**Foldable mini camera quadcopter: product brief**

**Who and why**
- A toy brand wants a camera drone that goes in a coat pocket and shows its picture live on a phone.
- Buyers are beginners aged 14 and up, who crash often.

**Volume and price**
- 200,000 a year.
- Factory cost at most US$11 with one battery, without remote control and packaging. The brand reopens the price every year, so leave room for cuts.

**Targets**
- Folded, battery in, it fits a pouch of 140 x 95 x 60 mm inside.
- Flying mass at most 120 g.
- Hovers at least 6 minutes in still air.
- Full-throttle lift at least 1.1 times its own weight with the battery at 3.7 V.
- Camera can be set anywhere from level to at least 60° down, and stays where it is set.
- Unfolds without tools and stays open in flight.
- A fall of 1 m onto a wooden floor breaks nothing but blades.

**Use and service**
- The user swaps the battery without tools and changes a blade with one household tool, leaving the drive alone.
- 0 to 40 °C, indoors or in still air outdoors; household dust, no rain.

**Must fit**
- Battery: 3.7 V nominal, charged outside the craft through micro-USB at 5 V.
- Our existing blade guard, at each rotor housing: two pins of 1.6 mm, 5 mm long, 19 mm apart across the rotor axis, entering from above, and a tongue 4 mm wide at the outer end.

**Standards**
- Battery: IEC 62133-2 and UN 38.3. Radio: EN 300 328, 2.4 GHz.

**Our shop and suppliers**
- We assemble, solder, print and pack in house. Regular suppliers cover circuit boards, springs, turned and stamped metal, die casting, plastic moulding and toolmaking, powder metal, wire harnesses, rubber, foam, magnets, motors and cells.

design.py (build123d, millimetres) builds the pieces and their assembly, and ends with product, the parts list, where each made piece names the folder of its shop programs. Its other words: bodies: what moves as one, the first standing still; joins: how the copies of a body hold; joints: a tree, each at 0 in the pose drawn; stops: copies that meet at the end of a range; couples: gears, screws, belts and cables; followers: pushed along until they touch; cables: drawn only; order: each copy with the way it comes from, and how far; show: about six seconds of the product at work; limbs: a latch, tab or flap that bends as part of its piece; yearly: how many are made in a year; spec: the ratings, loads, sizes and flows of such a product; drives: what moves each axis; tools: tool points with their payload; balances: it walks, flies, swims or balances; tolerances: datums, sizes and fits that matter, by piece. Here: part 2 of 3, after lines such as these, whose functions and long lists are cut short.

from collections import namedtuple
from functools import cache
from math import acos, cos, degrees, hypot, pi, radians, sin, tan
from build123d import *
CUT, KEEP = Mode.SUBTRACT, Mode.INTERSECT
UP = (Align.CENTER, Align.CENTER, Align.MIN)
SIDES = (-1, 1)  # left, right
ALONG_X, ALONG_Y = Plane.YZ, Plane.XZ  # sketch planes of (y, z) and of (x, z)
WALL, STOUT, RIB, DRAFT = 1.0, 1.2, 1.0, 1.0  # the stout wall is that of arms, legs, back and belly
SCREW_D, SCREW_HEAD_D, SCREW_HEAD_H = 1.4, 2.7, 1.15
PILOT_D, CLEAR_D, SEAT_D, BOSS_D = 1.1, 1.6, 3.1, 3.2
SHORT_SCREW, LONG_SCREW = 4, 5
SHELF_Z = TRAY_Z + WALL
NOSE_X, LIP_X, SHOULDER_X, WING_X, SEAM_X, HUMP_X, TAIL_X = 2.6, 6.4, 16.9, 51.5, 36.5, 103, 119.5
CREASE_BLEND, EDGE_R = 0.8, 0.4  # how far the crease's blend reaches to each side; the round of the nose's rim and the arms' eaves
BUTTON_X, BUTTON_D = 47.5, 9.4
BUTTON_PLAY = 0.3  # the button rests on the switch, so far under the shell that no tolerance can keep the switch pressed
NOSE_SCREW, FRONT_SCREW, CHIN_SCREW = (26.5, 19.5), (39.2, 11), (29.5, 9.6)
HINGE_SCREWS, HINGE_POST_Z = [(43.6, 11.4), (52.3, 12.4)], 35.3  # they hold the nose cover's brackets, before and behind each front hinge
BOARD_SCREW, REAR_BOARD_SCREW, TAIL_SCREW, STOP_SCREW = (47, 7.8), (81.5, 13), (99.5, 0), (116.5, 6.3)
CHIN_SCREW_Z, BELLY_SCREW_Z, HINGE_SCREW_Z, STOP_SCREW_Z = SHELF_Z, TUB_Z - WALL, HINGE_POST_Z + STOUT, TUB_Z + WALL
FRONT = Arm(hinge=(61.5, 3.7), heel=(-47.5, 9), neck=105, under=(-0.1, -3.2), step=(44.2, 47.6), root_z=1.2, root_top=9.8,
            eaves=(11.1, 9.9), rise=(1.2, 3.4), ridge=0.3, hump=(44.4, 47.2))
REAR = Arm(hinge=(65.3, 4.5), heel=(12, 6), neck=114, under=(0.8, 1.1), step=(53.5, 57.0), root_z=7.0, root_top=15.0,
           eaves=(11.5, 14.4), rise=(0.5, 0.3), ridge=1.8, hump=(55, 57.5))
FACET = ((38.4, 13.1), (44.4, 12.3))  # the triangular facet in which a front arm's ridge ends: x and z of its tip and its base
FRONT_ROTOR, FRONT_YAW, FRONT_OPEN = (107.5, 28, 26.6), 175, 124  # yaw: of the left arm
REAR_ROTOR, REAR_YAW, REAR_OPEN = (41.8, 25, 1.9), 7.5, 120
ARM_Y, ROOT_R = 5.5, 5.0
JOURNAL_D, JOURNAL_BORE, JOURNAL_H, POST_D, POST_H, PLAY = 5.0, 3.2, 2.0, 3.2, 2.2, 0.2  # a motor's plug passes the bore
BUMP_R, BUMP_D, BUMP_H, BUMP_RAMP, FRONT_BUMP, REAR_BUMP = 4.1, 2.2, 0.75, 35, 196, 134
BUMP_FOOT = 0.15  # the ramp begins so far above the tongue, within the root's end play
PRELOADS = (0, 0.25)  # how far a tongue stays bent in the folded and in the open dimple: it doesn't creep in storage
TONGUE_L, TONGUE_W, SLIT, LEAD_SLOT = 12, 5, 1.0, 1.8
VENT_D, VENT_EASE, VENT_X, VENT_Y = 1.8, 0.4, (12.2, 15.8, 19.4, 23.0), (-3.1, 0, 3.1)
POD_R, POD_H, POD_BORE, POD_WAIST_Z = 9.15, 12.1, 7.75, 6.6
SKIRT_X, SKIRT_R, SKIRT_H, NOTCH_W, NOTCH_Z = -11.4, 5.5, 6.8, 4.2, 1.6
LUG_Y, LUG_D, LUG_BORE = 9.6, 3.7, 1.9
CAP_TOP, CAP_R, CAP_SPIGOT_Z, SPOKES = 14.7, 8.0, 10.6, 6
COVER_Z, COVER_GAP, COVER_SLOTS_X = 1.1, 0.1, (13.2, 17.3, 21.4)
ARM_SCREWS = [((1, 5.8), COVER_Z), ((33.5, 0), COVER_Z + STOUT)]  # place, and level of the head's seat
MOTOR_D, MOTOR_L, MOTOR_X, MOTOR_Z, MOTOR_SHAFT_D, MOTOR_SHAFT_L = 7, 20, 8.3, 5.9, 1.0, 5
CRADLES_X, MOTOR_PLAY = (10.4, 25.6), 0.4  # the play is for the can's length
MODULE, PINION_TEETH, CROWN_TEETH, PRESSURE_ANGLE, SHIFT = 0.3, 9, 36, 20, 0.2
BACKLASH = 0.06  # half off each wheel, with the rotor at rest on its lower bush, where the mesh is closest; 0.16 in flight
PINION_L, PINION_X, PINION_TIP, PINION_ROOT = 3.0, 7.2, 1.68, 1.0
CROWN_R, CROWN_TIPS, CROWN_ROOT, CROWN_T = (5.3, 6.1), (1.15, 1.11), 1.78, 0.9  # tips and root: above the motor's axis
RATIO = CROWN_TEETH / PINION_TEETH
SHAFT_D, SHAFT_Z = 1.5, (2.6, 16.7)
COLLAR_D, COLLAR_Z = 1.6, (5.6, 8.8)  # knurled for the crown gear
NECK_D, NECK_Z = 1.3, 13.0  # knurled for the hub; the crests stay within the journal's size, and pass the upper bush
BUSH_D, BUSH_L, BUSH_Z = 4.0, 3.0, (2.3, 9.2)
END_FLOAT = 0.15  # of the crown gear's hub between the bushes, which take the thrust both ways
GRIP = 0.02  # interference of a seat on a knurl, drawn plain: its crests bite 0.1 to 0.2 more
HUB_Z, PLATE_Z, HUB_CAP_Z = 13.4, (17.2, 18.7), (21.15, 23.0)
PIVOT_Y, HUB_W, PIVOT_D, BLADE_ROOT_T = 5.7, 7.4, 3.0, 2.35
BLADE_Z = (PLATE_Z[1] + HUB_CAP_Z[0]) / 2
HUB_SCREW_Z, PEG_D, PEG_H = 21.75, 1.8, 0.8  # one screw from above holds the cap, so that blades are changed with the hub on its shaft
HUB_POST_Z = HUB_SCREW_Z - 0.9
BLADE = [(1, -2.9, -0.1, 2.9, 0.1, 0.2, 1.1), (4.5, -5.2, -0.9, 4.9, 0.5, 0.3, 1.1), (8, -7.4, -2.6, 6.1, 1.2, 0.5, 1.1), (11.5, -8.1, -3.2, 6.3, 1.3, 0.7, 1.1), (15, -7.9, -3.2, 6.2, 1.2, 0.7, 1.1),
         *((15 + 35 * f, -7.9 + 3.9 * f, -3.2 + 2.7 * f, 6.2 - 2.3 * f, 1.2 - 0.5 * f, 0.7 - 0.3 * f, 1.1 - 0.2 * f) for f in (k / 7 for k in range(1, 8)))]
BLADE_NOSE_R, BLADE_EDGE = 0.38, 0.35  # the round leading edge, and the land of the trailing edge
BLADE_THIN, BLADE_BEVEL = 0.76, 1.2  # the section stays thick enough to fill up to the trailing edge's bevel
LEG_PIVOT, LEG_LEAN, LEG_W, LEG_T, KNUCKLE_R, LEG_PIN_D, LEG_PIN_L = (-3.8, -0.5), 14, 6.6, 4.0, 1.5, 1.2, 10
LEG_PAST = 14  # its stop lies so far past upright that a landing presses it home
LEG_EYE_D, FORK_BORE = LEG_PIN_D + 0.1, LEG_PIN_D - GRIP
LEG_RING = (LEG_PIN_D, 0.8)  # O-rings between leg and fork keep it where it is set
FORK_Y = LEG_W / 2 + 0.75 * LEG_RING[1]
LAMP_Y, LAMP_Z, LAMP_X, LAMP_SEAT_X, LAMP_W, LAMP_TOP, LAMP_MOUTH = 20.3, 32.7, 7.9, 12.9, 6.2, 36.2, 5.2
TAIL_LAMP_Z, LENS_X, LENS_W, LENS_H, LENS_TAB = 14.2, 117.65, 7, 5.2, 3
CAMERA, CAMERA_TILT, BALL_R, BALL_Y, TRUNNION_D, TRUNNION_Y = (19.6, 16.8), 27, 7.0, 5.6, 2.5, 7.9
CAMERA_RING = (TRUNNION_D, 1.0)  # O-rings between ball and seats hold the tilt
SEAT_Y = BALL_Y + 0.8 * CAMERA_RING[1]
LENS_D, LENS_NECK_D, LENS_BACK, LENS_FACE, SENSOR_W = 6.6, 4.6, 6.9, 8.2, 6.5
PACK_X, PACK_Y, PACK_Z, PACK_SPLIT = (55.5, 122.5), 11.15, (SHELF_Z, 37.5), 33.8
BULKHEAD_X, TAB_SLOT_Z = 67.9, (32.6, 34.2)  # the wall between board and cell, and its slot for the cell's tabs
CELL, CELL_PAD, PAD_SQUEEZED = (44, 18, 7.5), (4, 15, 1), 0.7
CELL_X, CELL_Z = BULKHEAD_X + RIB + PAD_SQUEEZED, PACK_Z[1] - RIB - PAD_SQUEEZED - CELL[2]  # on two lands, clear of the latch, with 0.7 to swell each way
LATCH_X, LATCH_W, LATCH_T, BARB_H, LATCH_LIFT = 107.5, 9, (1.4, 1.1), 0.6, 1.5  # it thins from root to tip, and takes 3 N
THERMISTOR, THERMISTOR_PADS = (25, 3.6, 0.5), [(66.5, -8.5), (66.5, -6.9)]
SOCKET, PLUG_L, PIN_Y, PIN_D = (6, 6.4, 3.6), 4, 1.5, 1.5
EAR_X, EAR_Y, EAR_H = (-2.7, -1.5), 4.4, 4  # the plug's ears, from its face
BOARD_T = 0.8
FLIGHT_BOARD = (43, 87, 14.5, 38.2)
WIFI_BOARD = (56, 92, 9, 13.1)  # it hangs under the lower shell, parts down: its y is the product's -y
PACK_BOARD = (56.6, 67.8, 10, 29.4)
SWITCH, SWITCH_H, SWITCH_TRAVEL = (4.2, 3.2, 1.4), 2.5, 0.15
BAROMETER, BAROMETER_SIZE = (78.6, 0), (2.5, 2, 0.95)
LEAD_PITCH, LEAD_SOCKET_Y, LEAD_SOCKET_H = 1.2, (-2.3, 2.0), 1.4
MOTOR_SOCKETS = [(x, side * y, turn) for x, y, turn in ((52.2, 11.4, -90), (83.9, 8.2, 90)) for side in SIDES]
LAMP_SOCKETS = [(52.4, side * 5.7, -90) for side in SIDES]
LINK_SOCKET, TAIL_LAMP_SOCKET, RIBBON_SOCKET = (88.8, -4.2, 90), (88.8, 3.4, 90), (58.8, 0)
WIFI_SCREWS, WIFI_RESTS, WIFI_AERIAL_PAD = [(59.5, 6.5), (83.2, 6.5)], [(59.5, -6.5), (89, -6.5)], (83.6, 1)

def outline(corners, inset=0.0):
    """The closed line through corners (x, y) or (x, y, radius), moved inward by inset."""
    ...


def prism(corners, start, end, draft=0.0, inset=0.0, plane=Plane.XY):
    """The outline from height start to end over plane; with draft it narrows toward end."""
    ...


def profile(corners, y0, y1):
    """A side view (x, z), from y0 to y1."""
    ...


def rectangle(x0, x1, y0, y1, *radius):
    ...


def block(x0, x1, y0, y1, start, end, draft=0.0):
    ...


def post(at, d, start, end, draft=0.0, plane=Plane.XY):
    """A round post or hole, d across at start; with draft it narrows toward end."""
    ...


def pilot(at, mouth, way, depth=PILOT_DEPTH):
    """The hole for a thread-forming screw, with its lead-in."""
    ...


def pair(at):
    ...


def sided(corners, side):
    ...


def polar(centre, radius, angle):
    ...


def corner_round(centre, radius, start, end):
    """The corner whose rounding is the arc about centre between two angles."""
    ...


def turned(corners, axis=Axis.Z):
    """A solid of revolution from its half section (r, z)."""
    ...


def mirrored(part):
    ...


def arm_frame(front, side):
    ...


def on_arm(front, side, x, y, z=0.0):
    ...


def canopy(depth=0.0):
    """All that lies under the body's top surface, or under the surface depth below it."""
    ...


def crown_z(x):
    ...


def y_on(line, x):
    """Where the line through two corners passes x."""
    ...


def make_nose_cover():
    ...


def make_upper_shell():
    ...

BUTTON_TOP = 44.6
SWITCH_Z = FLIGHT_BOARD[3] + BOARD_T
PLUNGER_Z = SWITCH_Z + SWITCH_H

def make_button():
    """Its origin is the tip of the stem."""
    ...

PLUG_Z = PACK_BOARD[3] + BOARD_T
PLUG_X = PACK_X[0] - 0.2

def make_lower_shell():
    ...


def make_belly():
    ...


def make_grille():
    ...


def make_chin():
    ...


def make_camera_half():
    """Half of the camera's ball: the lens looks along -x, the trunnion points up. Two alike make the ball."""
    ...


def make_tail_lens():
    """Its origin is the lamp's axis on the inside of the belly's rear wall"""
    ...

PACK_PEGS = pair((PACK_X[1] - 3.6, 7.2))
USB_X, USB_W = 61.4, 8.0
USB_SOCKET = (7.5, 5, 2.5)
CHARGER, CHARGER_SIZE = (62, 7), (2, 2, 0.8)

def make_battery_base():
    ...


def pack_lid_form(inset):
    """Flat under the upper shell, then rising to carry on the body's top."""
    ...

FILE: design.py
@cache
def make_battery_lid():
    roof = PACK_Z[1] - RIB / 2
    with BuildPart() as lid:
        add(pack_lid_form(0))
        add(pack_lid_form(RIB), mode=CUT)
        for at in PACK_PEGS:
            add(post(at, BOSS_D - 0.6, PACK_SPLIT, 42, -0.6) & canopy(RIB / 2))
            add(post(at, 1.4, PACK_SPLIT, PACK_SPLIT - 2))
        add(block(PACK_X[1] - RIB - 0.05, PACK_X[1] - 0.05, -LATCH_W / 2 - SLIT + 0.1, LATCH_W / 2 + SLIT - 0.1, PACK_SPLIT, PACK_Z[0] + RIB + LATCH_LIFT, 0.6))  # the latch's stop
        # the bulkhead's upper part, the fingers that keep the board on its seats, and the shoulder behind the socket
        add(block(BULKHEAD_X, BULKHEAD_X + RIB, 0.5 - PACK_Y, PACK_Y - 0.5, TAB_SLOT_Z[1], roof))
        for side in SIDES:
            add(prism(sided(rectangle(BULKHEAD_X - 1.2, BULKHEAD_X - 0.1, 3.9, 5.1), side), PLUG_Z, roof, -0.6))
            add(prism(sided(rectangle(BULKHEAD_X - 0.5, BULKHEAD_X + 0.5, 4, 5), side), TAB_SLOT_Z[1], roof))
        back = PACK_X[0] + SOCKET[0] + 0.05
        add(block(back, back + STOUT, -SOCKET[1] / 2, SOCKET[1] / 2, PLUG_Z + 1.6, roof, -0.6))
    return lid.part


def make_cell():
    with BuildPart() as cell:
        Box(*CELL, align=UP)
        fillet(cell.edges().filter_by(Axis.X), 1.5)
    return cell.part


def pad(length, width, thickness):
    with BuildPart() as foam:
        with BuildSketch():
            RectangleRounded(length, width, 1)
        extrude(amount=thickness)
    return foam.part


BAROMETER_PAD = (5, 5, 4)  # squeezed by a quarter


def make_cell_pad():
    return pad(*CELL_PAD)


def make_barometer_pad():
    return pad(*BAROMETER_PAD)


def make_thermistor():
    return pad(*THERMISTOR)


def make_usb_socket():
    """It looks along -y; its origin is the foot of its mouth."""
    width, depth, height = USB_SOCKET
    with BuildPart() as socket:
        add(block(-width / 2, width / 2, 0, depth, 0, height))
        add(block(-3.45, 3.45, -1, depth - 0.6, 0.3, height - 0.3), mode=CUT)
        add(block(-1.9, 1.9, 0.6, depth - 0.5, 1.3, 1.9))
    return socket.part


def make_charger():
    with BuildPart() as chip:
        Box(*CHARGER_SIZE, align=UP)
    return chip.part


PINS = [(side * PIN_Y, SOCKET[2] / 2) for side in SIDES]


def make_battery_socket():
    with BuildPart() as socket:
        add(block(0, SOCKET[0], -SOCKET[1] / 2, SOCKET[1] / 2, 0, SOCKET[2]))
        for at in PINS:
            add([post(at, PIN_D + 0.04, 0, SOCKET[0] - 1, plane=ALONG_X), post(at, PIN_D + 0.9, 0, 0.7, 35, ALONG_X)], mode=CUT)
    return socket.part


def make_battery_plug():
    """A right-angle plug that hangs from the flight board."""
    with BuildPart() as plug:
        add(block(-PLUG_L, 0, -SOCKET[1] / 2, SOCKET[1] / 2, 0, FLIGHT_BOARD[3] - PLUG_Z))
        add(profile([(EAR_X[0], EAR_H), (EAR_X[0], 0.6), (EAR_X[0] + 0.3, 0), (EAR_X[1] - 0.3, 0), (EAR_X[1], 0.6), (EAR_X[1], EAR_H)], -EAR_Y, EAR_Y))
        for at in PINS:
            add([post(at, PIN_D, 0, 3.9, plane=ALONG_X), post(at, PIN_D, 3.9, 4.5, 30, ALONG_X)])
    return plug.part


def contacts(ways):
    return [((k - (ways - 1) / 2) * LEAD_PITCH, 0.3) for k in range(ways)]


def lead_plug_plan(ways, play=0.0):
    """One corner is cut, as the key."""
    half, (mouth, back) = ways * LEAD_PITCH / 2 + 0.2 + play, LEAD_SOCKET_Y
    return [(-half, mouth), (half, mouth), (half, back - 1.1 + play), (half - 0.4, back - 0.7 + play), (-half, back - 0.7 + play)]


def make_lead_socket(ways):
    half = ways * LEAD_PITCH / 2 + 0.9
    with BuildPart() as socket:
        add(block(-half, half, *LEAD_SOCKET_Y, 0, LEAD_SOCKET_H))
        add(prism(lead_plug_plan(ways, 0.03), 0.2, LEAD_SOCKET_H), mode=CUT)
        add([post(at, 0.5, 0.2, 1.1) for at in contacts(ways)])
    return socket.part


def make_lead_plug(ways):
    with BuildPart() as plug:
        add(prism(lead_plug_plan(ways), 0.2, LEAD_SOCKET_H))
        add([post(at, 0.48, 0.2, 1.15) for at in contacts(ways)], mode=CUT)
    return plug.part


# ---------------------------------------------------------------- boards

BOARD_SCREWS = [*pair(BOARD_SCREW), *pair(REAR_BOARD_SCREW)]


def board_place(board):
    return Pos((board[0] + board[1]) / 2, 0, board[3])


def bare_board(board, holes=()):
    with BuildPart() as plate:
        with BuildSketch():
            RectangleRounded(board[1] - board[0], 2 * board[2], 1)
            for x, y in holes:
                with Locations((x - (board[0] + board[1]) / 2, y)):
                    Circle(CLEAR_D / 2, mode=CUT)
        extrude(amount=BOARD_T)
    return plate.part


def make_flight_board():
    return bare_board(FLIGHT_BOARD, BOARD_SCREWS)


def make_wifi_board():
    return bare_board(WIFI_BOARD, WIFI_SCREWS)


def make_protection_board():
    return bare_board(PACK_BOARD)


# ---------------------------------------------------------------- arms

ARM_START = 4


def arm_plan(arm):
    (x, y), (angle, radius) = arm.hinge, arm.heel
    heel_x = x + (ROOT_R + (y + ARM_Y) * sin(radians(angle))) / cos(radians(angle))
    neck_x = x + (ROOT_R + (y - ARM_Y) * sin(radians(arm.neck))) / cos(radians(arm.neck))
    return [(ARM_START, -ARM_Y), (heel_x, -ARM_Y, radius), corner_round(arm.hinge, ROOT_R, angle, arm.neck), (neck_x, ARM_Y, 8), (ARM_START, ARM_Y)]


@cache
def arm_form(arm, depth=0.0):
    """The arm's beam with its ridged back, and its flat root; or the surface depth below them."""
    sides = prism(arm_plan(arm), -4, 16, DRAFT, depth - 4 * tan(radians(DRAFT)))
    sections = []
    for x, k in ((ARM_START - 1, 0), (arm.hump[1], 1)):
        eaves, crown = arm.eaves[k] - depth, arm.eaves[k] + arm.rise[k] - depth
        edge = crown - (crown - eaves) * (9 - arm.ridge) / (ARM_Y - arm.ridge)
        sections.append(ALONG_X.offset(x) * outline([(arm.ridge, crown), (9, edge), (9, -5), (-9, -5), (-9, edge), (-arm.ridge, crown)]))
    top, start = arm.root_top - depth, arm.hump[0] - 4 if arm is FRONT else arm.hump[1]
    beam, root = sides & Solid.make_loft(sections, ruled=True), sides & block(start, 80, -8, 12, -5, top)
    if not depth:
        beam = beam.fillet(EDGE_R, [edge for edge in beam.edges() if edge.length > 30 and edge.center().Z > 5 and abs(edge.center().Y) > 4])
        root = root.fillet(EDGE_R / 2, [edge for edge in root.edges().group_by(Axis.Z)[-1] if edge.center().X > start + 1])
    with BuildPart() as form:
        add(beam)
        if arm is FRONT:
            x0, x1 = (x - depth / 2 for x in arm.hump)
            tip = FACET[0][0] - 3
            add(profile([(x1, top), (x0, FACET[1][1] - depth), (tip, y_on(FACET, tip) - depth), (tip, 16), (x1 + 5, 16), (x1 + 5, top)], -10, 10), mode=CUT)
        add(root)
    return form.part


def vents(arm):
    """The cooling holes in the arm's back: place, and the level from which the mouth is eased."""
    along = lambda ends, x: y_on(list(zip((ARM_START - 1, arm.hump[1]), ends)), x)
    return [((x, y), along(arm.eaves, x) + along(arm.rise, x) * min(1, (ARM_Y - abs(y)) / (ARM_Y - arm.ridge)) - VENT_EASE) for x in VENT_X for y in VENT_Y]


def under_arm(arm):
    """All that lies below the arm's rim."""
    rim = [(-30, 0), (7.4, 0), (8.6, arm.under[0]), (arm.step[0], arm.under[1], 1), (arm.step[1], arm.root_z, 1), (95, arm.root_z), (95, -20), (-30, -20)]
    return profile(rim, -30, 30)


def dimples(arm):
    """Where the detent's bump lies under the root, folded and open."""
    folded, turn = (FRONT_YAW - FRONT_BUMP, FRONT_OPEN) if arm is FRONT else (REAR_BUMP - REAR_YAW, REAR_OPEN)
    return [polar(arm.hinge, BUMP_R, angle) for angle in (folded, folded - turn)]


def root_hollows(arm):
    """What is cored from the root's boss: four pockets, the bore for the post, the way of the leads and the detent's dimples"""
    (x, y), low, high = arm.hinge, arm.root_z, arm.root_top - STOUT
    bore, cheek, ramp = POST_D + PLAY, LEAD_SLOT / 2 + RIB, 90 - BUMP_RAMP
    ribs = [block(*plan, low, high, -0.6) for plan in ((x - RIB / 2, x + RIB / 2, y - 5, y + 5), (x, x + 5, y - RIB / 2, y + RIB / 2), (x - 5, x, y - cheek, y + cheek))]
    pockets = post(arm.hinge, 2 * (ROOT_R - STOUT) - 0.1, low, high, 0.8).cut(post(arm.hinge, bore + 2 * RIB, low, high, -0.8), *ribs)
    seats = [post(at, BUMP_D - 2 * (PLAY + bent - BUMP_FOOT) * tan(radians(ramp)), low, low + BUMP_H - PLAY - bent + 0.1, ramp) for at, bent in zip(dimples(arm), PRELOADS)]
    return [*pockets.solids(), post(arm.hinge, bore + 0.05, low, high, DRAFT), post(arm.hinge, bore + 0.6, low, low + 0.4, 45),
            block(x - ROOT_R - 0.5, x, y - LEAD_SLOT / 2, y + LEAD_SLOT / 2, low, high, 0.6), *seats]


def bush_seat(start, end):
    """Eight flats give way to the bush without straining the ring. They want 0.09 of interference"""
    return prism([polar((0, 0), (BUSH_D - 0.09) / 2 / cos(pi / 8), 45 * k) for k in range(8)], start, end)


def pod_bore(grow=0.0):
    """The pod's inside: the lower part is drawn down, the upper part up."""
    d = 2 * (POD_BORE + grow) - 0.2
    return post((0, 0), d - 0.2, POD_WAIST_Z, -1, -3), post((0, 0), d, POD_WAIST_Z, POD_H + 1, -DRAFT)


def motor_seat():
    return post((0, MOTOR_Z), MOTOR_D + 0.05, MOTOR_X, MOTOR_X + MOTOR_L + MOTOR_PLAY, plane=ALONG_X)


@cache
def make_arm(arm):
    cover_top = COVER_Z + STOUT
    tangent = degrees(acos((POD_R - SKIRT_R) / (-SKIRT_X - SKIRT_R)))
    with BuildPart() as shell:
        add(arm_form(arm))
        add(post((0, 0), 2 * POD_R, POD_H, 16, -DRAFT), mode=CUT)
        add(post((0, 0), 2 * POD_R, 0, POD_H, DRAFT))
        add(prism([polar((0, 0), POD_R - 0.2, 180 - tangent - 6), corner_round((SKIRT_X + SKIRT_R, 0), SKIRT_R, 180 - tangent, 180 + tangent),
                   polar((0, 0), POD_R - 0.2, 180 + tangent + 6)], 0, SKIRT_H, DRAFT))
        add(block(-13, 0.25 - POD_R, -NOTCH_W / 2, NOTCH_W / 2, NOTCH_Z, SKIRT_H + 1, -DRAFT) - post((0, 0), 2 * POD_R, 0, POD_H, DRAFT), mode=CUT)
        for side in SIDES:  # sockets for a propeller guard
            add(post((0, side * LUG_Y), LUG_D, 0, SKIRT_H - 0.2, DRAFT))
            add(post((0, side * (LUG_Y - 0.1)), LUG_BORE, POD_H, WALL, 0.6), mode=CUT)
        add(under_arm(arm), mode=CUT)
        add([arm_form(arm, STOUT), *pod_bore()], mode=CUT)
        inside = arm_form(arm, WALL / 2)
        for x in CRADLES_X:
            add((block(x - STOUT / 2, x + STOUT / 2, -6, 6, MOTOR_Z + 0.1, 16, -0.6) & inside) - motor_seat())
        (in_pod, _), (in_arm, sunk) = ARM_SCREWS
        add(post(in_pod, BOSS_D - 0.1, cover_top, POD_WAIST_Z, -0.6))
        add(block(in_pod[0] - 1, in_pod[0] + 1, in_pod[1] + 1, POD_BORE + 0.2, cover_top, POD_WAIST_Z, -0.6))
        add(post(in_arm, BOSS_D, sunk + STOUT, 16, -0.6) & inside)
        add([*pilot(in_pod, cover_top, 1), *pilot(in_arm, sunk + STOUT, 1)], mode=CUT)
        for angle in (180, 280):  # ribs on which the cover lies, under the leg's load and at its far end
            add(block(POD_BORE - 1.4, POD_BORE + 0.3, -STOUT / 2, STOUT / 2, cover_top, POD_WAIST_Z, -0.6).rotate(Axis.Z, angle))
        add(block(arm.hinge[0] - 7, arm.hinge[0] - 7 + STOUT, -ARM_Y, 0, (COVER_Z if arm is FRONT else arm.root_z) + STOUT, 16, -0.6) & inside)
        add(post(arm.hinge, 2 * ROOT_R - 0.2, arm.root_z, 16, -0.6) & inside)
        add(root_hollows(arm), mode=CUT)
        add(post(arm.hinge, JOURNAL_D, arm.root_top - 0.5, arm.root_top + JOURNAL_H - 0.3))
        add(post(arm.hinge, JOURNAL_D, arm.root_top + JOURNAL_H - 0.3, arm.root_top + JOURNAL_H, 45))
        add(post(arm.hinge, JOURNAL_BORE, arm.root_top - STOUT - 0.1, arm.root_top + JOURNAL_H), mode=CUT)
        add([hole for at, z in vents(arm) for hole in (post(at, VENT_D, 9, z), post(at, VENT_D, z, z + 1.2, -25))], mode=CUT)
    return shell.part


def make_front_arm_right():
    return make_arm(FRONT)


def make_front_arm_left():
    return mirrored(make_arm(FRONT))


def make_rear_arm_left():
    return make_arm(REAR)


def make_rear_arm_right():
    return mirrored(make_arm(REAR))


def cover_side(arm, low, high):
    """The side view of a cover between two heights over its underside."""
    if arm is FRONT:
        return rectangle(-30, 95, COVER_Z + low, COVER_Z + high)
    line = lambda h: [(-30, COVER_Z + h), (arm.step[0] - min(max(h, -1), 1) * 0.6, COVER_Z + h), (arm.step[1] - min(max(h, -1), 1) * 0.6, arm.root_z + h), (95, arm.root_z + h)]
    return [*line(low), *reversed(line(high))]


@cache
def make_arm_cover(arm):
    """The plate that closes an arm from below. It ends short of the hinge, and comes off with the motor while the arm stays on"""
    top = COVER_Z + STOUT
    inset = lambda z: STOUT + COVER_GAP + z * tan(radians(DRAFT))
    with BuildPart() as cover:
        add(prism(arm_plan(arm), 0, 10, 0.6, inset(top) if arm is FRONT else inset(top) + 0.02))
        add(post((0, 0), 2 * (POD_BORE - 0.05), 0, 3))
        add(profile(cover_side(arm, 0, STOUT), -12, 12), mode=KEEP)
        add(block(arm.hinge[0] - ROOT_R - COVER_GAP, 95, -12, 12, 0, 12), mode=CUT)
        add([block(x, x + 1.4, -2.5, 2.5, 0, top) for x in COVER_SLOTS_X], mode=CUT)  # outlets of the motor's cooling air
        add(post((0, 0), BUSH_D + 2 * STOUT, top, BUSH_Z[0] + BUSH_L))
        add([bush_seat(BUSH_Z[0], BUSH_Z[0] + BUSH_L), post((0, 0), BUSH_D + 0.5, BUSH_Z[0] + BUSH_L, BUSH_Z[0] + BUSH_L - 0.4, 45)], mode=CUT)
        for x in CRADLES_X:
            add(block(x - STOUT / 2, x + STOUT / 2, -4.1, 4.1, top, MOTOR_Z - 0.6, DRAFT) - motor_seat())
        for x, out in ((MOTOR_X, -1), (MOTOR_X + MOTOR_L + MOTOR_PLAY, 1)):  # the motor's end stops, with lead-ins
            add(profile([(x, top), (x, MOTOR_Z - 2.4), (x + out * 0.4, MOTOR_Z - 1.9), (x + out * STOUT, MOTOR_Z - 1.9), (x + out * STOUT, top)], -2.5, 2.5))
        in_arm, sunk = ARM_SCREWS[1]
        add(post(in_arm, SEAT_D + 2 * STOUT, top, sunk + STOUT))
        add([post(in_arm, SEAT_D, 0, sunk), *(post(at, CLEAR_D, 0, z + STOUT) for at, z in ARM_SCREWS)], mode=CUT)
        if arm is FRONT:  # fork of the leg
            x, z = LEG_PIVOT
            lug = [(x - 1.6, COVER_Z + 0.1), (x - 1.55, z - 1.55, 1.5), (x + 1.55, z - 1.55, 1.5), (x + 1.6, COVER_Z + 0.1)]
            add([profile(lug, *sorted((side * FORK_Y, side * LEG_PIN_L / 2))) for side in SIDES])
            add(post(LEG_PIVOT, FORK_BORE, -6, 6, plane=ALONG_Y), mode=CUT)
    return cover.part


def make_front_cover_right():
    return make_arm_cover(FRONT)


def make_front_cover_left():
    return mirrored(make_arm_cover(FRONT))


def make_rear_cover_left():
    return make_arm_cover(REAR)


def make_rear_cover_right():
    return mirrored(make_arm_cover(REAR))


@cache
def make_pod_cap():
    """Styled as a motor's bell; it carries the upper bush."""
    rim, spigot, floor = POD_R - 0.1, POD_BORE - 0.05, POD_H + RIB
    bush_top, tower = BUSH_Z[1] + BUSH_L, BUSH_D / 2 + 1.1
    with BuildPart() as cap:
        add(turned([(1.0, BUSH_Z[1]), (tower, BUSH_Z[1]), (tower, POD_H),
                    (spigot - RIB, POD_H), (spigot - RIB, CAP_SPIGOT_Z), (spigot - 0.3, CAP_SPIGOT_Z), (spigot, CAP_SPIGOT_Z + 0.3), (spigot, POD_H), (rim, POD_H), (rim, POD_H + 0.7),
                    (CAP_R + 0.2, POD_H + 1.4, 1.5), (CAP_R, CAP_TOP, 0.2), (CAP_R - RIB, CAP_TOP), (CAP_R - RIB - 0.1, floor), (1.0, floor)]))
        add([bush_seat(BUSH_Z[1], bush_top), post((0, 0), BUSH_D + 0.5, BUSH_Z[1], BUSH_Z[1] + 0.4, 45)], mode=CUT)
        # notches in the rim let a propeller guard's pins in; they are wider than the sockets, so that the cap may sit turned by 2 degrees
        add([post((0, side * (LUG_Y - 0.1)), LUG_BORE + 0.4, CAP_TOP, POD_H - 0.1, 0.6) for side in SIDES], mode=CUT)
        with BuildSketch(Plane.XY.offset(floor)):
            with PolarLocations(5, SPOKES, 30):
                Rectangle(4.6, RIB)
        extrude(amount=1.1)
    return cap.part


@cache
def make_leg():
    """Its origin is the pivot; it hangs along -z and folds toward +x. Its heel meets the cover past upright."""
    lean = radians(LEG_LEAN)
    back, front = KNUCKLE_R - LEG_T, KNUCKLE_R
    z_at = lambda x, level: (level - x * sin(lean)) / cos(lean)  # a level of the leaning leg, in its own frame
    sole, heel = -(FRONT_ROTOR[2] + LEG_PIVOT[1]), COVER_Z - LEG_PIVOT[1]
    stop = lambda x, level: (x, (level + x * sin(radians(LEG_PAST))) / cos(radians(LEG_PAST)))  # a level of the leg at its stop
    side = [(front, z_at(front, sole), 0.8), (*stop(front, KNUCKLE_R), KNUCKLE_R - 0.05), stop(back + 1.3, KNUCKLE_R), stop(back + 1.1, heel), stop(back, heel), (back, z_at(back, sole), 0.8)]
    w = LEG_W / 2
    section = [(back, -w), (front, -w + 0.07, 1.0), (front, w - 0.07, 1.0), (back, w)]
    with BuildPart() as leg:
        add(profile(side, -w, w))
        add(prism(section, -30, 4), mode=KEEP)
        add(Rot(0, LEG_LEAN, 0) * prism(rectangle(-w - 0.1, w + 0.1, sole - 0.05, 10, 0.8), -15, 15, plane=ALONG_X), mode=KEEP)
        add(prism(rectangle(-w + STOUT, w - STOUT, z_at(0, sole) + 2, -2.6, 0.8), back, front - STOUT, DRAFT, plane=ALONG_X), mode=CUT)  # cored from behind
        add(post((0, 0), LEG_EYE_D, -w, w, plane=ALONG_Y), mode=CUT)
    return leg.part


# ---------------------------------------------------------------- gearing

def involute(angle):
    return tan(angle) - angle


PINION_PITCH = MODULE * PINION_TEETH / 2
PINION_BASE = PINION_PITCH * cos(radians(PRESSURE_ANGLE))


def pinion_half_tooth(radius):
    """Half the angle that a pinion tooth takes at that radius."""
    pressure = radians(PRESSURE_ANGLE)
    return (pi / 2 + 2 * SHIFT * tan(pressure)) / PINION_TEETH + involute(pressure) - involute(acos(min(PINION_BASE / radius, 1)))

@cache
def make_pinion():
    flank = [PINION_BASE, (PINION_BASE + PINION_TIP) / 2, PINION_TIP]
    with BuildPart() as pinion:
        with BuildSketch():
            with BuildLine():
                for k in range(PINION_TEETH):
                    at = lambda radius, way, tooth=k: polar((0, 0), radius, tooth * 360 / PINION_TEETH + way * degrees(pinion_half_tooth(radius) - BACKLASH / 4 / PINION_PITCH))
                    for way in SIDES:
                        Line(at(PINION_ROOT, way), at(PINION_BASE, way))
                        ThreePointArc(*(at(radius, way) for radius in flank))
                    Line(at(PINION_TIP, -1), at(PINION_TIP, 1))
                    Line(at(PINION_ROOT, 1), at(PINION_ROOT, -1, k + 1))
            make_face()
            Circle((MOTOR_SHAFT_D - GRIP) / 2, mode=CUT)
        extrude(amount=PINION_L)
    return pinion.part


def crown_tooth_section(radius, tip):
    """At each radius a face gear's tooth is that of the rack on which the pinion rolls there."""
    rolling = radius / RATIO
    slope = tan(acos(PINION_BASE / rolling))
    half = lambda h: pi * radius / CROWN_TEETH - rolling * pinion_half_tooth(rolling) + (h - rolling) * slope - BACKLASH / 4
    return ALONG_X.offset(radius) * outline([(way * half(h), MOTOR_Z + h) for way, h in ((-1, tip), (1, tip), (1, CROWN_ROOT), (-1, CROWN_ROOT))])


CROWN_TOP = BUSH_Z[1] - END_FLOAT  # the face that carries the lift into the upper bush
CROWN_GATE = (-4.2, 0)  # a pad on the back of a spoke takes the gate, clear of the thrust face and the pod cap


@cache
def make_crown_gear():
    web, bore, hub = MOTOR_Z + CROWN_ROOT, (COLLAR_D - GRIP) / 2, COLLAR_D / 2 + RIB
    low, high = BUSH_Z[0] + BUSH_L, CROWN_TOP
    tooth = Solid.make_loft([crown_tooth_section(radius, tip) for radius, tip in zip(CROWN_R, CROWN_TIPS)], ruled=True)
    with BuildPart() as gear:
        add(turned([(bore, low), (hub, low), (hub, web), (CROWN_R[1] + 0.1, web), (CROWN_R[1] + 0.1, web + CROWN_T), (hub, web + CROWN_T), (hub, high), (bore + 0.2, high), (bore, high - 0.3)]))
        with PolarLocations(0, CROWN_TEETH, 180 / CROWN_TEETH):
            add(tooth)
        with Locations((0, 0, web)), PolarLocations(3.4, 5):  # windows between the spokes
            Cylinder(1.0, CROWN_T, align=UP, mode=CUT)
        add(post(CROWN_GATE, 1.2, web + CROWN_T, high))
    return gear.part


JOURNALS_Z = [(SHAFT_Z[0], COLLAR_Z[0]), (COLLAR_Z[1], NECK_Z + 0.3)]
BLANK_PROFILE = [(0, SHAFT_Z[0]), (SHAFT_D / 2 - 0.1, SHAFT_Z[0]), (COLLAR_D / 2, SHAFT_Z[0] + 0.4), (COLLAR_D / 2, NECK_Z - 0.3), (NECK_D / 2, NECK_Z + 0.3),
                 (NECK_D / 2, SHAFT_Z[1] - 0.3), (NECK_D / 2 - 0.1, SHAFT_Z[1]), (0, SHAFT_Z[1])]


def make_rotor_shaft():
    with BuildPart() as shaft:
        add(turned(BLANK_PROFILE))
        add([post((0, 0), 2 * SHAFT_D, *ends) - post((0, 0), SHAFT_D, *ends) for ends in JOURNALS_Z], mode=CUT)
    return shaft.part


BUSH_BORE = SHAFT_D + 0.05


def make_bush():
    with BuildPart() as bush:
        Cylinder(BUSH_D / 2, BUSH_L, align=UP)
        Cylinder(BUSH_BORE / 2, BUSH_L, align=UP, mode=CUT)
    return bush.part


def make_motor():
    """The can of a coreless motor; its shaft points along +z from the front face."""
    with BuildPart() as can:
        add(turned([(0, -MOTOR_L), (MOTOR_D / 2, -MOTOR_L), (MOTOR_D / 2, 0, 0.3), (0.52, 0), (0.52, 2 - MOTOR_L), (0, 2 - MOTOR_L)]))
    return can.part


def make_motor_shaft():
    with BuildPart() as shaft:
        add(post((0, 0), MOTOR_SHAFT_D, 2.05 - MOTOR_L, MOTOR_SHAFT_L))
    return shaft.part


# ---------------------------------------------------------------- propellers

PIVOTS = pair((0, PIVOT_Y))


@cache
def make_hub():
    with BuildPart() as hub:
        with BuildSketch(Plane.XY.offset(PLATE_Z[0])):
            SlotCenterToCenter(2 * PIVOT_Y, HUB_W, rotation=90)
        extrude(amount=PLATE_Z[1] - PLATE_Z[0])
        chamfer(hub.edges().group_by(Axis.Z)[0], 0.2)
        add([post((0, 0), 4.4, PLATE_Z[0], HUB_Z, 0.6), post((0, 0), 3.4, PLATE_Z[1], HUB_POST_Z)])
        add([post((0, 0), NECK_D - GRIP, HUB_Z, SHAFT_Z[1]), post((0, 0), NECK_D + 0.5, HUB_Z, HUB_Z + 0.3, 45)], mode=CUT)  # the shaft is pressed to the floor of its bore
        add(pilot((0, 0), HUB_POST_Z, -1, HUB_POST_Z - HUB_SCREW_Z + SHORT_SCREW + 0.5), mode=CUT)
        for at in PIVOTS:  # a blade's post, cored from its boss, with a peg for the cap
            top = HUB_CAP_Z[0] + PEG_H
            add([post(at, 4.7, PLATE_Z[0] - 1.15, PLATE_Z[0]), post(at, PIVOT_D, PLATE_Z[1], HUB_CAP_Z[0])])
            add([post(at, PEG_D, HUB_CAP_Z[0], top - 0.3), post(at, PEG_D, top - 0.3, top, 45)])
            add([post(at, 2.7, HUB_Z, PLATE_Z[0]), post(at, 1.1, PLATE_Z[0], BLADE_Z)], mode=CUT)
    return hub.part


@cache
def make_hub_cap():
    with BuildPart() as cap:
        with BuildSketch(Plane.XY.offset(HUB_CAP_Z[0])):
            SlotCenterToCenter(2 * PIVOT_Y, HUB_W, rotation=90)
        extrude(amount=HUB_CAP_Z[1] - HUB_CAP_Z[0])
        fillet(cap.edges().group_by(Axis.Z)[-1], 0.3)
        add(post((0, 0), 4.0, HUB_CAP_Z[0], HUB_POST_Z, 45))
        add([post((0, 0), SCREW_HEAD_D + 0.15, HUB_SCREW_Z, HUB_CAP_Z[1]), post((0, 0), CLEAR_D, HUB_POST_Z, HUB_SCREW_Z)], mode=CUT)
        add([post(at, PEG_D + 0.1, HUB_CAP_Z[0], HUB_CAP_Z[0] + PEG_H + 0.1) for at in PIVOTS], mode=CUT)
    return cap.part


def camber_line(row):
    """Trailing edge, middle and leading edge of a blade section."""
    x, y0, z0, y1, z1, camber, _ = row
    return Vector(x, y0, z0), Vector(x, (y0 + y1) / 2, (z0 + z1) / 2 + camber), Vector(x, y1, z1)


def aerofoil(row):
    """Two arcs that run back from a round nose, and a bevel from them to the trailing edge."""
    trailing, middle, leading = camber_line(row)
    back = Edge.make_three_point_arc(trailing, middle, leading).position_at(BLADE_BEVEL, PositionMode.LENGTH)
    upper, lower = ([trailing + (0, 0, way * BLADE_EDGE / 2), back + (0, 0, way * BLADE_THIN / 2), middle + (0, 0, way * row[-1] / 2),
                     leading + (0, -BLADE_NOSE_R, way * BLADE_NOSE_R)] for way in (1, -1))
    return Wire([Edge.make_line(*upper[:2]), Edge.make_three_point_arc(*upper[1:]), Edge.make_three_point_arc(upper[3], leading, lower[3]),
                 Edge.make_three_point_arc(*lower[:0:-1]), Edge.make_line(lower[1], lower[0]), Edge.make_line(lower[0], upper[0])])


@cache
def make_blade_ccw():
    """It lies along +x from its pivot, with the leading edge toward +y."""
    with BuildPart() as blade:
        with BuildSketch():
            with BuildLine():
                eye, end = HUB_W / 2 - 0.25, 1.9
                a, b = polar((0, 0), eye, 78), polar((7.4, 0), end, 78)
                ThreePointArc(a, (-eye, 0), (a[0], -a[1]))
                ThreePointArc(b, (7.4 + end, 0), (b[0], -b[1]))
                Line(a, b)
                Line((a[0], -a[1]), (b[0], -b[1]))
            make_face()
        extrude(amount=BLADE_ROOT_T / 2, both=True)
        fillet(blade.edges().filter_by(Plane.XY), 0.2)
        add(Solid.make_loft([aerofoil(row) for row in BLADE]))
        Cylinder((PIVOT_D + PLAY) / 2, 2 * BLADE_ROOT_T, mode=CUT)
    return blade.part


def make_blade_cw():
    return mirrored(make_blade_ccw())


# ---------------------------------------------------------------- other bought parts

def make_screw(length):
    with BuildPart() as screw:
        add(turned([(0, -length), (0.15, -length), (SCREW_D / 2, 1.1 - length), (SCREW_D / 2, 0), (SCREW_HEAD_D / 2, 0), (SCREW_HEAD_D / 2, 0.65), (0.95, SCREW_HEAD_H), (0, SCREW_HEAD_H)]))
        with BuildSketch(Plane.XY.offset(SCREW_HEAD_H)):
            Rectangle(1.5, 0.35)
            Rectangle(0.35, 1.5)
        extrude(amount=-0.6, mode=CUT)
    return screw.part


def make_leg_pin():
    with BuildPart() as pin:
        Cylinder(LEG_PIN_D / 2, LEG_PIN_L, align=UP)
        chamfer(pin.edges().filter_by(GeomType.CIRCLE), 0.1)
    return pin.part


def make_ring(bore, cord):
    with BuildPart() as ring:
        Torus((bore + cord) / 2, cord / 2)
    return ring.part


def make_barometer():
    with BuildPart() as sensor:
        Box(*BAROMETER_SIZE, align=UP)
    return sensor.part


def make_lamp():
    with BuildPart() as lamp:
        add(turned([(0, 0), (1.9, 0), (1.9, 1), (1.5, 1), (1.5, 5.15, 1.45), (0, 5.15)]))
        add([block(side * 1.25 - 0.25, side * 1.25 + 0.25, -0.25, 0.25, -4, 0) for side in SIDES])
    return lamp.part


def make_camera_module():
    """Sensor and lens; it looks along -x from the ball's centre."""
    with BuildPart() as module:
        add(block(-2.5, 1.0, -SENSOR_W / 2, SENSOR_W / 2, -SENSOR_W / 2, SENSOR_W / 2))
        add([post((0, 0), LENS_NECK_D, -2.5, -LENS_BACK, plane=ALONG_X), post((0, 0), LENS_D, -LENS_BACK, -LENS_FACE, plane=ALONG_X)])
        chamfer(module.edges().group_by(Axis.X)[0], 0.4)
        add(post((0, 0), 3.8, -LENS_FACE, 0.7 - LENS_FACE, 35, ALONG_X), mode=CUT)
    return module.part


def make_switch():
    with BuildPart() as switch:
        Box(*SWITCH, align=UP)
        add(post((0, 0), 2.5, 0.5, SWITCH[2]), mode=CUT)
    return switch.part


def make_switch_plunger():
    with BuildPart() as plunger:
        add(post((0, 0), 2.4, 0.5 + SWITCH_TRAVEL, SWITCH_H))
    return plunger.part


# ---------------------------------------------------------------- places

ARMS = [(True, -1), (True, 1), (False, -1), (False, 1)]  # front left, front right, rear left, rear right
ARM_NAMES = ["front left", "front right", "rear left", "rear right"]
SPINS = [-1, 1, 1, -1]  # seen from above: 1 counter-clockwise
HUB_YAW = [-3, 3, 4, -4]
BLADE_YAW = [(184, 188), (181, 186), (10, 4), (-4, -10)]  # of the blades on the -y and the +y pivot
FLIP = Rot(180, 0, 0)
MOTOR_PLACE = Pos(MOTOR_X, 0, MOTOR_Z) * Rot(0, -90, 0)
CAMERA_PLACE = Pos(CAMERA[0], 0, CAMERA[1]) * Rot(0, -CAMERA_TILT, 0)
LEG_PLACE = Pos(LEG_PIVOT[0], 0, LEG_PIVOT[1])
WIFI_FACE = Pos(0, 0, WIFI_BOARD[3] - BOARD_T) * FLIP
sockets = [face * Pos(x, y) * Rot(0, 0, turn) for face, places in ((Pos(0, 0, SWITCH_Z), MOTOR_SOCKETS + LAMP_SOCKETS), (WIFI_FACE, [TAIL_LAMP_SOCKET, LINK_SOCKET])) for x, y, turn in places]
frames = [arm_frame(*arm) for arm in ARMS]
hubs = [Pos(frame.position) * Rot(0, 0, yaw) for frame, yaw in zip(frames, HUB_YAW)]
blades = [[Pos((hub * Pos(*at, BLADE_Z)).position) * Rot(0, 0, yaw) for at, yaw in zip(PIVOTS, yaws)] for hub, yaws in zip(hubs, BLADE_YAW)]

if __name__ == "__main__":
    motor, motor_shaft, pinion, crown, shaft, bush = make_motor(), make_motor_shaft(), make_pinion(), make_crown_gear(), make_rotor_shaft(), make_bush()
    short_screw, long_screw, lamp, leg_pin, blade_cw = make_screw(SHORT_SCREW), make_screw(LONG_SCREW), make_lamp(), make_leg_pin(), make_blade_cw()
    camera_ring, leg_ring, cell_pad = make_ring(*CAMERA_RING), make_ring(*LEG_RING), make_cell_pad()
    lead_socket, lead_plug = make_lead_socket(2), make_lead_plug(2)
    pad_places = [Pos(CELL_X, 0, CELL_Z + CELL_PAD[0] / 2 + 0.2) * Rot(0, -90, 0), *(Pos(CELL_X + x, 0, CELL_Z + CELL[2]) for x in (3, HUMP_X - CELL_X - 2))]
    assembly = Compound(children=[
        Location() * make_lower_shell(),  # Lower shell-1
        Location() * make_upper_shell(),  # Upper shell-1
        Location() * make_nose_cover(),  # Nose cover-1
        Location() * make_belly(),  # Belly cover-1
        Location() * make_chin(),  # Chin-1
        Location() * make_grille(),  # Grille-1
        Pos(BUTTON_X, 0, PLUNGER_Z) * make_button(),  # Power button-1
        Pos(BUTTON_X, 0, SWITCH_Z) * make_switch(),  # Power switch-1
        Pos(BUTTON_X, 0, SWITCH_Z) * make_switch_plunger(),  # Switch plunger-1
        *[Pos(LAMP_SEAT_X + 1, side * LAMP_Y, LAMP_Z) * Rot(0, -90, 0) * lamp for side in SIDES],  # Nose lamp
        Pos(LENS_X, 0, TAIL_LAMP_Z) * make_tail_lens(),  # Tail lens-1
        Pos(LENS_X - 4.8, 0, TAIL_LAMP_Z) * Rot(0, 90, 0) * lamp,  # Tail lamp-1
        *[CAMERA_PLACE * Rot(-side * 90, 0, 0) * make_camera_half() for side in SIDES],  # Camera half
        *[CAMERA_PLACE * Rot(-side * 90, 0, 0) * Pos(0, 0, (BALL_Y + SEAT_Y) / 2) * camera_ring for side in SIDES],  # Camera ring
        CAMERA_PLACE * make_camera_module(),  # Camera module-1
        board_place(FLIGHT_BOARD) * make_flight_board(),  # Flight board-1
        Pos(*BAROMETER, SWITCH_Z) * make_barometer(),  # Barometer-1
        Pos(*BAROMETER, crown_z(BAROMETER[0]) - STOUT - BAROMETER_PAD[2]) * make_barometer_pad(),  # Barometer pad-1
        board_place(WIFI_BOARD) * FLIP * make_wifi_board(),  # WiFi board-1
        *[place * lead_socket for place in sockets[:-1]],  # Lead socket
        *[place * lead_plug for place in sockets[:-1]],  # Lead plug
        sockets[-1] * make_lead_socket(4),  # Link socket-1
        sockets[-1] * make_lead_plug(4),  # Link plug-1
        Pos(PLUG_X, 0, PLUG_Z) * make_battery_plug(),  # Battery plug-1
        Location() * make_battery_base(),  # Battery base-1
        Location() * make_battery_lid(),  # Battery lid-1
        Pos(CELL_X + CELL[0] / 2, 0, CELL_Z) * make_cell(),  # Cell-1
        *[place * cell_pad for place in pad_places],  # Cell pad
        Pos(CELL_X + THERMISTOR[0] / 2 + 2, -CELL[1] / 2, CELL_Z + CELL[2] / 2) * Rot(90, 0, 0) * make_thermistor(),  # Thermistor-1
        board_place(PACK_BOARD) * make_protection_board(),  # Protection board-1
        Pos(PACK_X[0], 0, PLUG_Z) * make_battery_socket(),  # Battery socket-1
        Pos(USB_X, 0.25 - PACK_Y, PLUG_Z) * make_usb_socket(),  # USB socket-1
        Pos(*CHARGER, PLUG_Z) * make_charger(),  # Charger-1
        frames[0] * make_front_arm_left(),  # Front arm left-1
        frames[1] * make_front_arm_right(),  # Front arm right-1
        frames[2] * make_rear_arm_left(),  # Rear arm left-1
        frames[3] * make_rear_arm_right(),  # Rear arm right-1
        frames[0] * make_front_cover_left(),  # Front cover left-1
        frames[1] * make_front_cover_right(),  # Front cover right-1
        frames[2] * make_rear_cover_left(),  # Rear cover left-1
        frames[3] * make_rear_cover_right(),  # Rear cover right-1
        *[frame * make_pod_cap() for frame in frames],  # Pod cap
        *[frame * Pos(0, 0, z) * bush for frame in frames for z in BUSH_Z],  # Bush
        *[frame * MOTOR_PLACE * motor for frame in frames],  # Motor
        *[frame * MOTOR_PLACE * motor_shaft for frame in frames],  # Motor shaft
        *[frame * MOTOR_PLACE * Pos(0, 0, MOTOR_X - PINION_X) * pinion for frame in frames],  # Pinion
        *[frame * crown for frame in frames],  # Crown gear
        *[frame * shaft for frame in frames],  # Rotor shaft
        *[hub * make_hub() for hub in hubs],  # Hub
        *[hub * make_hub_cap() for hub in hubs],  # Hub cap
        *[place * blade_cw for k in range(4) if SPINS[k] < 0 for place in blades[k]],  # Blade CW
        *[place * make_blade_ccw() for k in range(4) if SPINS[k] > 0 for place in blades[k]],  # Blade CCW
        *[hub * Pos(0, 0, HUB_SCREW_Z) * short_screw for hub in hubs],  # Hub screw
        *[frame * LEG_PLACE * Rot(0, -LEG_LEAN, 0) * make_leg() for frame in frames[:2]],  # Leg
        *[frame * LEG_PLACE * Rot(90, 0, 0) * Pos(0, 0, -LEG_PIN_L / 2) * leg_pin for frame in frames[:2]],  # Leg pin
        *[frame * LEG_PLACE * Rot(-side * 90, 0, 0) * Pos(0, 0, (LEG_W / 2 + FORK_Y) / 2) * leg_ring for frame in frames[:2] for side in SIDES],  # Leg ring
        *[Pos(on_arm(*arm, *at, z)) * FLIP * long_screw for arm in ARMS for at, z in ARM_SCREWS],  # Arm screw
        *[Pos(*at, CHIN_SCREW_Z) * long_screw for at in pair(CHIN_SCREW)],  # Chin screw
        *[Pos(*at, SWITCH_Z) * long_screw for at in BOARD_SCREWS],  # Board screw
        *[WIFI_FACE * Pos(*at) * short_screw for at in WIFI_SCREWS],  # WiFi screw
        *[Pos(*at, SHELF_Z) * FLIP * long_screw for spot in (NOSE_SCREW, FRONT_SCREW) for at in pair(spot)],  # Shell screw
        *[Pos(*at, HINGE_SCREW_Z) * long_screw for spot in HINGE_SCREWS for at in pair(spot)],  # Hinge screw
        *[Pos(*at, STOP_SCREW_Z) * long_screw for at in pair(STOP_SCREW)],  # Stop screw
        *[Pos(*at, BELLY_SCREW_Z) * FLIP * long_screw for at in (*pair(BOARD_SCREW), TAIL_SCREW)],  # Belly screw
    ])

# ---------------------------------------------------------------- product

GREY, BLACK, WHITE = "#4f5c66 plastic", "#1c1c1e plastic", "#eeeeea plastic"


def made(name, material, finish):
    return {name: {"folder": name.lower().replace(" ", "_"), "material": material, "finish": finish}}


MADE = [
    *((name, "ABS", GREY) for name in ("Lower shell", "Upper shell", "Nose cover", "Belly cover", "Chin", "Power button", "Camera half", "Battery base", "Battery lid", "Pod cap",
                                       *(f"{end} {piece} {side}" for end in ("Front", "Rear") for piece in ("arm", "cover") for side in ("left", "right")))),
    *((name, "ABS", BLACK) for name in ("Grille", "Hub", "Hub cap", "Leg")),
    ("Blade CW", "PP", "#3a3a3c plastic"), ("Blade CCW", "PP", "#3a3a3c plastic"), ("Tail lens", "PC", "clear"),
    ("Pinion", "PA6", WHITE), ("Crown gear", "acetal (POM)", WHITE), ("Rotor shaft", "stainless steel 420", "steel"), ("Bush", "sintered bronze", "bronze"),
    ("Flight board", "FR4", "green"), ("WiFi board", "FR4", "green"), ("Protection board", "FR4", "green"),
    ("Cell pad", "foam", "black foam"), ("Barometer pad", "foam", "black foam"),
]
MOTOR = "coreless DC motor 7 x 20 with knurled 1 mm shaft, 3.7 V 1.5 A"
TACT_SWITCH = "tactile switch PTS810, 4.2 x 3.2 x 2.5, 4 N, 16 V 50 mA"
BOUGHT = {
    "Motor": {"bought": MOTOR, "finish": "nickel", "material": "steel", "grams": 3.6},
    "Motor shaft": {"bought": MOTOR, "finish": "steel", "material": "steel", "grams": 0.15},
    "Cell": {"bought": "lithium polymer pouch cell 751844, 3.7 V 500 mAh 25C", "finish": "aluminium", "grams": 13},
    "Camera module": {"bought": "camera module OV2640 with JPEG encoder, 6.5 x 6.5, with lens, core regulator and 17-way ribbon, 2.8 V and 3.3 V", "finish": BLACK, "grams": 0.6},
    "Power switch": {"bought": TACT_SWITCH, "finish": "nickel", "grams": 0.05},
    "Switch plunger": {"bought": TACT_SWITCH, "finish": BLACK, "grams": 0.01},
    "Battery plug": {"bought": "2-pin right-angle battery plug with ears, 3 mm pitch, 12 A", "finish": WHITE, "grams": 0.5},
    "Battery socket": {"bought": "2-pin battery socket, 3 mm pitch, 12 A", "finish": WHITE, "grams": 0.35},
    "USB socket": {"bought": "micro-USB B board socket, 7.5 x 5 x 2.5, 5 V", "finish": "nickel", "grams": 0.2},
    "Charger": {"bought": "linear charger BQ24040 for one lithium cell, 5 V in, with thermistor input, 2 x 2", "finish": BLACK, "grams": 0.01},
    "Lead socket": {"bought": "2-way board socket JST BM02B-ACHSS, 1.2 mm pitch, 2.5 A", "finish": WHITE, "grams": 0.03},
    "Lead plug": {"bought": "2-way keyed lead plug JST ACHR-02V-S, 1.2 mm pitch, 2.5 A", "finish": WHITE, "grams": 0.02},
    "Link socket": {"bought": "4-way board socket JST BM04B-ACHSS, 1.2 mm pitch, 1.5 A", "finish": WHITE, "grams": 0.05},
    "Link plug": {"bought": "4-way keyed lead plug JST ACHR-04V-A-S, 1.2 mm pitch, 1.5 A", "finish": WHITE, "grams": 0.04},
    "Nose lamp": {"bought": "LED 3", "finish": "clear"},
    "Tail lamp": {"bought": "LED 3", "finish": "red plastic"},
    "Barometer": {"bought": "barometric pressure sensor BMP280, 3.0 V", "finish": "nickel", "grams": 0.01},
    "Thermistor": {"bought": "film thermistor NTC 10k, 25 x 3.6", "finish": "#c8862c plastic", "grams": 0.05},
    "Camera ring": {"bought": "ORING 2.5x1"},
    "Leg ring": {"bought": "ORING 1.2x0.8"},
    "Leg pin": {"bought": "hinge pin 1.2 x 10, knurled at one end", "finish": "steel", "material": "steel", "grams": 0.09},
    "Hub screw": {"bought": "TAPPING 1.4x4", "finish": "blackened steel"},
    "WiFi screw": {"bought": "TAPPING 1.4x4"},
    **{name: {"bought": "TAPPING 1.4x5"} for name in ("Arm screw", "Chin screw", "Board screw", "Shell screw", "Hinge screw", "Stop screw", "Belly screw")},
}

FRAME = "frame"
ARM_PIECES = [(f"{end} arm {side}-1", f"{end} cover {side}-1") for end in ("Front", "Rear") for side in ("left", "right")]
LEDGES = ["Lower shell-1", "Lower shell-1", "Belly cover-1", "Belly cover-1"]
BLADE_COPIES = [("Blade CW-1", "Blade CW-2"), ("Blade CCW-1", "Blade CCW-2"), ("Blade CCW-3", "Blade CCW-4"), ("Blade CW-3", "Blade CW-4")]
X, Y, Z, DOWN, BACK = [1, 0, 0], [0, 1, 0], [0, 0, 1], [0, 0, -1], [-1, 0, 0]
BLADE_SWING = 102  # from the spread blade to where its root meets the hub's post
CAMERA_RANGE, LEG_RANGE, TONGUE_BEND, LATCH_BEND = [-28, 42], [-LEG_LEAN - LEG_PAST, 90 - LEG_LEAN], 4.0, 5.0


def copies(name, first, last):
    return [f"{name}-{n}" for n in range(first, last + 1)]


def way(frame, x, y, z):
    return list((frame * Pos(x, y, z)).position - frame.position)


def put(names, side, travel):
    return {"put": [names] if isinstance(names, str) else names, "from": side, "travel": travel}


def first(name):
    return {"put": [name]}


def swing_out(k, n):
    """The turn about +z that lays a folded blade along its hub."""
    return round((HUB_YAW[k] + 90 * SIDES[n] - BLADE_YAW[k][n] + 180) % 360 - 180)


bodies = {FRAME: [], "camera": ["Camera half-1", "Camera half-2", "Camera module-1", "Camera ring-1", "Camera ring-2"], "button": ["Power button-1"], "plunger": ["Switch plunger-1"],
          "battery": ["Battery base-1", "Battery lid-1", "Cell-1", *copies("Cell pad", 1, 3), "Thermistor-1", "Protection board-1", "Battery socket-1", "USB socket-1", "Charger-1"]}
# The battery's weld is ultrasonic, drawn without the bead that melts into it
# The motors lie in spots of silicone, which peel off for repair.
# A pod cap is cemented, so that the rotor's axis stays true: a worn crown gear is changed with its arm, the spare that is sold.
joins = [["Camera half-1", "Camera half-2", "glue"], ["Camera module-1", "Camera half-1", "glue"], ["Nose lamp-1", "Grille-1", "glue"], ["Nose lamp-2", "Grille-1", "glue"],
         ["Tail lamp-1", "Tail lens-1", "glue"], ["Tail lens-1", "Lower shell-1", "glue"], ["Upper shell-1", "Lower shell-1", "snap"],
         ["Power switch-1", "Flight board-1", "solder"], ["Barometer-1", "Flight board-1", "solder"], ["Barometer pad-1", "Upper shell-1", "glue"], ["Battery plug-1", "Flight board-1", "solder"],
         ["Battery socket-1", "Protection board-1", "solder"], ["USB socket-1", "Protection board-1", "solder"], ["Charger-1", "Protection board-1", "solder"],
         ["Protection board-1", "Battery base-1", "glue"],
         *([pad_copy, "Cell-1", "glue"] for pad_copy in copies("Cell pad", 1, 3)), ["Thermistor-1", "Cell-1", "glue"], ["Battery lid-1", "Battery base-1", "weld"],
         *([f"Lead socket-{n}", "Flight board-1" if n < 7 else "WiFi board-1", "solder"] for n in range(1, 8)), ["Link socket-1", "WiFi board-1", "solder"],
         *([f"Lead plug-{n}", f"Lead socket-{n}", "press"] for n in range(1, 8)), ["Link plug-1", "Link socket-1", "press"]]
joints = [
    {"name": "camera tilt", "type": "hinge", "on": FRAME, "moves": "camera", "at": [CAMERA[0], 0, CAMERA[1]], "axis": [0, -1, 0], "range": CAMERA_RANGE,
     "holds_by": ["Camera ring-1", "Chin-1"]},
    {"name": "power button", "type": "slide", "on": FRAME, "moves": "button", "at": [BUTTON_X, 0, BUTTON_TOP], "axis": DOWN, "range": [-BUTTON_PLAY, SWITCH_TRAVEL]},
    {"name": "switch travel", "type": "slide", "on": FRAME, "moves": "plunger", "at": [BUTTON_X, 0, PLUNGER_Z], "axis": DOWN, "range": [0, SWITCH_TRAVEL],
     "holds_by": ["Switch plunger-1", "Power switch-1"]},
    {"name": "battery slide", "type": "slide", "on": FRAME, "moves": "battery", "at": [PACK_X[0], 0, PACK_SPLIT], "axis": X, "range": [0, 66], "comes_out": True,
     "after": {"battery latch": LATCH_BEND}, "holds_by": ["Battery base-1", "Lower shell-1"]},
]
stops = [{"joint": "power button", "at": -BUTTON_PLAY, "between": ["Power button-1", "Upper shell-1"]},
         {"joint": "power button", "at": SWITCH_TRAVEL, "between": ["Power button-1", "Switch plunger-1"]},
         {"joint": "battery slide", "at": 0, "between": ["Battery base-1", "Lower shell-1"]},
         *({"joint": "camera tilt", "at": end, "between": ["Camera module-1", "Chin-1"]} for end in CAMERA_RANGE)]
limbs = [{"name": "battery latch", "of": "Battery base-1", "at": [LATCH_X, 0, PACK_Z[0] + RIB / 2], "axis": [0, -1, 0], "range": [0, LATCH_BEND],
          "box": [[LATCH_X, -LATCH_W / 2 - 0.4, PACK_Z[0] - 2], [PACK_X[1] + 0.5, LATCH_W / 2 + 0.4, PACK_Z[0] + LATCH_T[0] + 0.1]]}]
followers = [{"joint": "switch travel", "between": ["Switch plunger-1", "Power button-1"], "toward": -1}]
couples, drives, arm_groups, front_propellers = [], [], [], []
unfold = {name: FRONT_OPEN if front else REAR_OPEN for name, (front, side) in zip(ARM_NAMES, ARMS)}
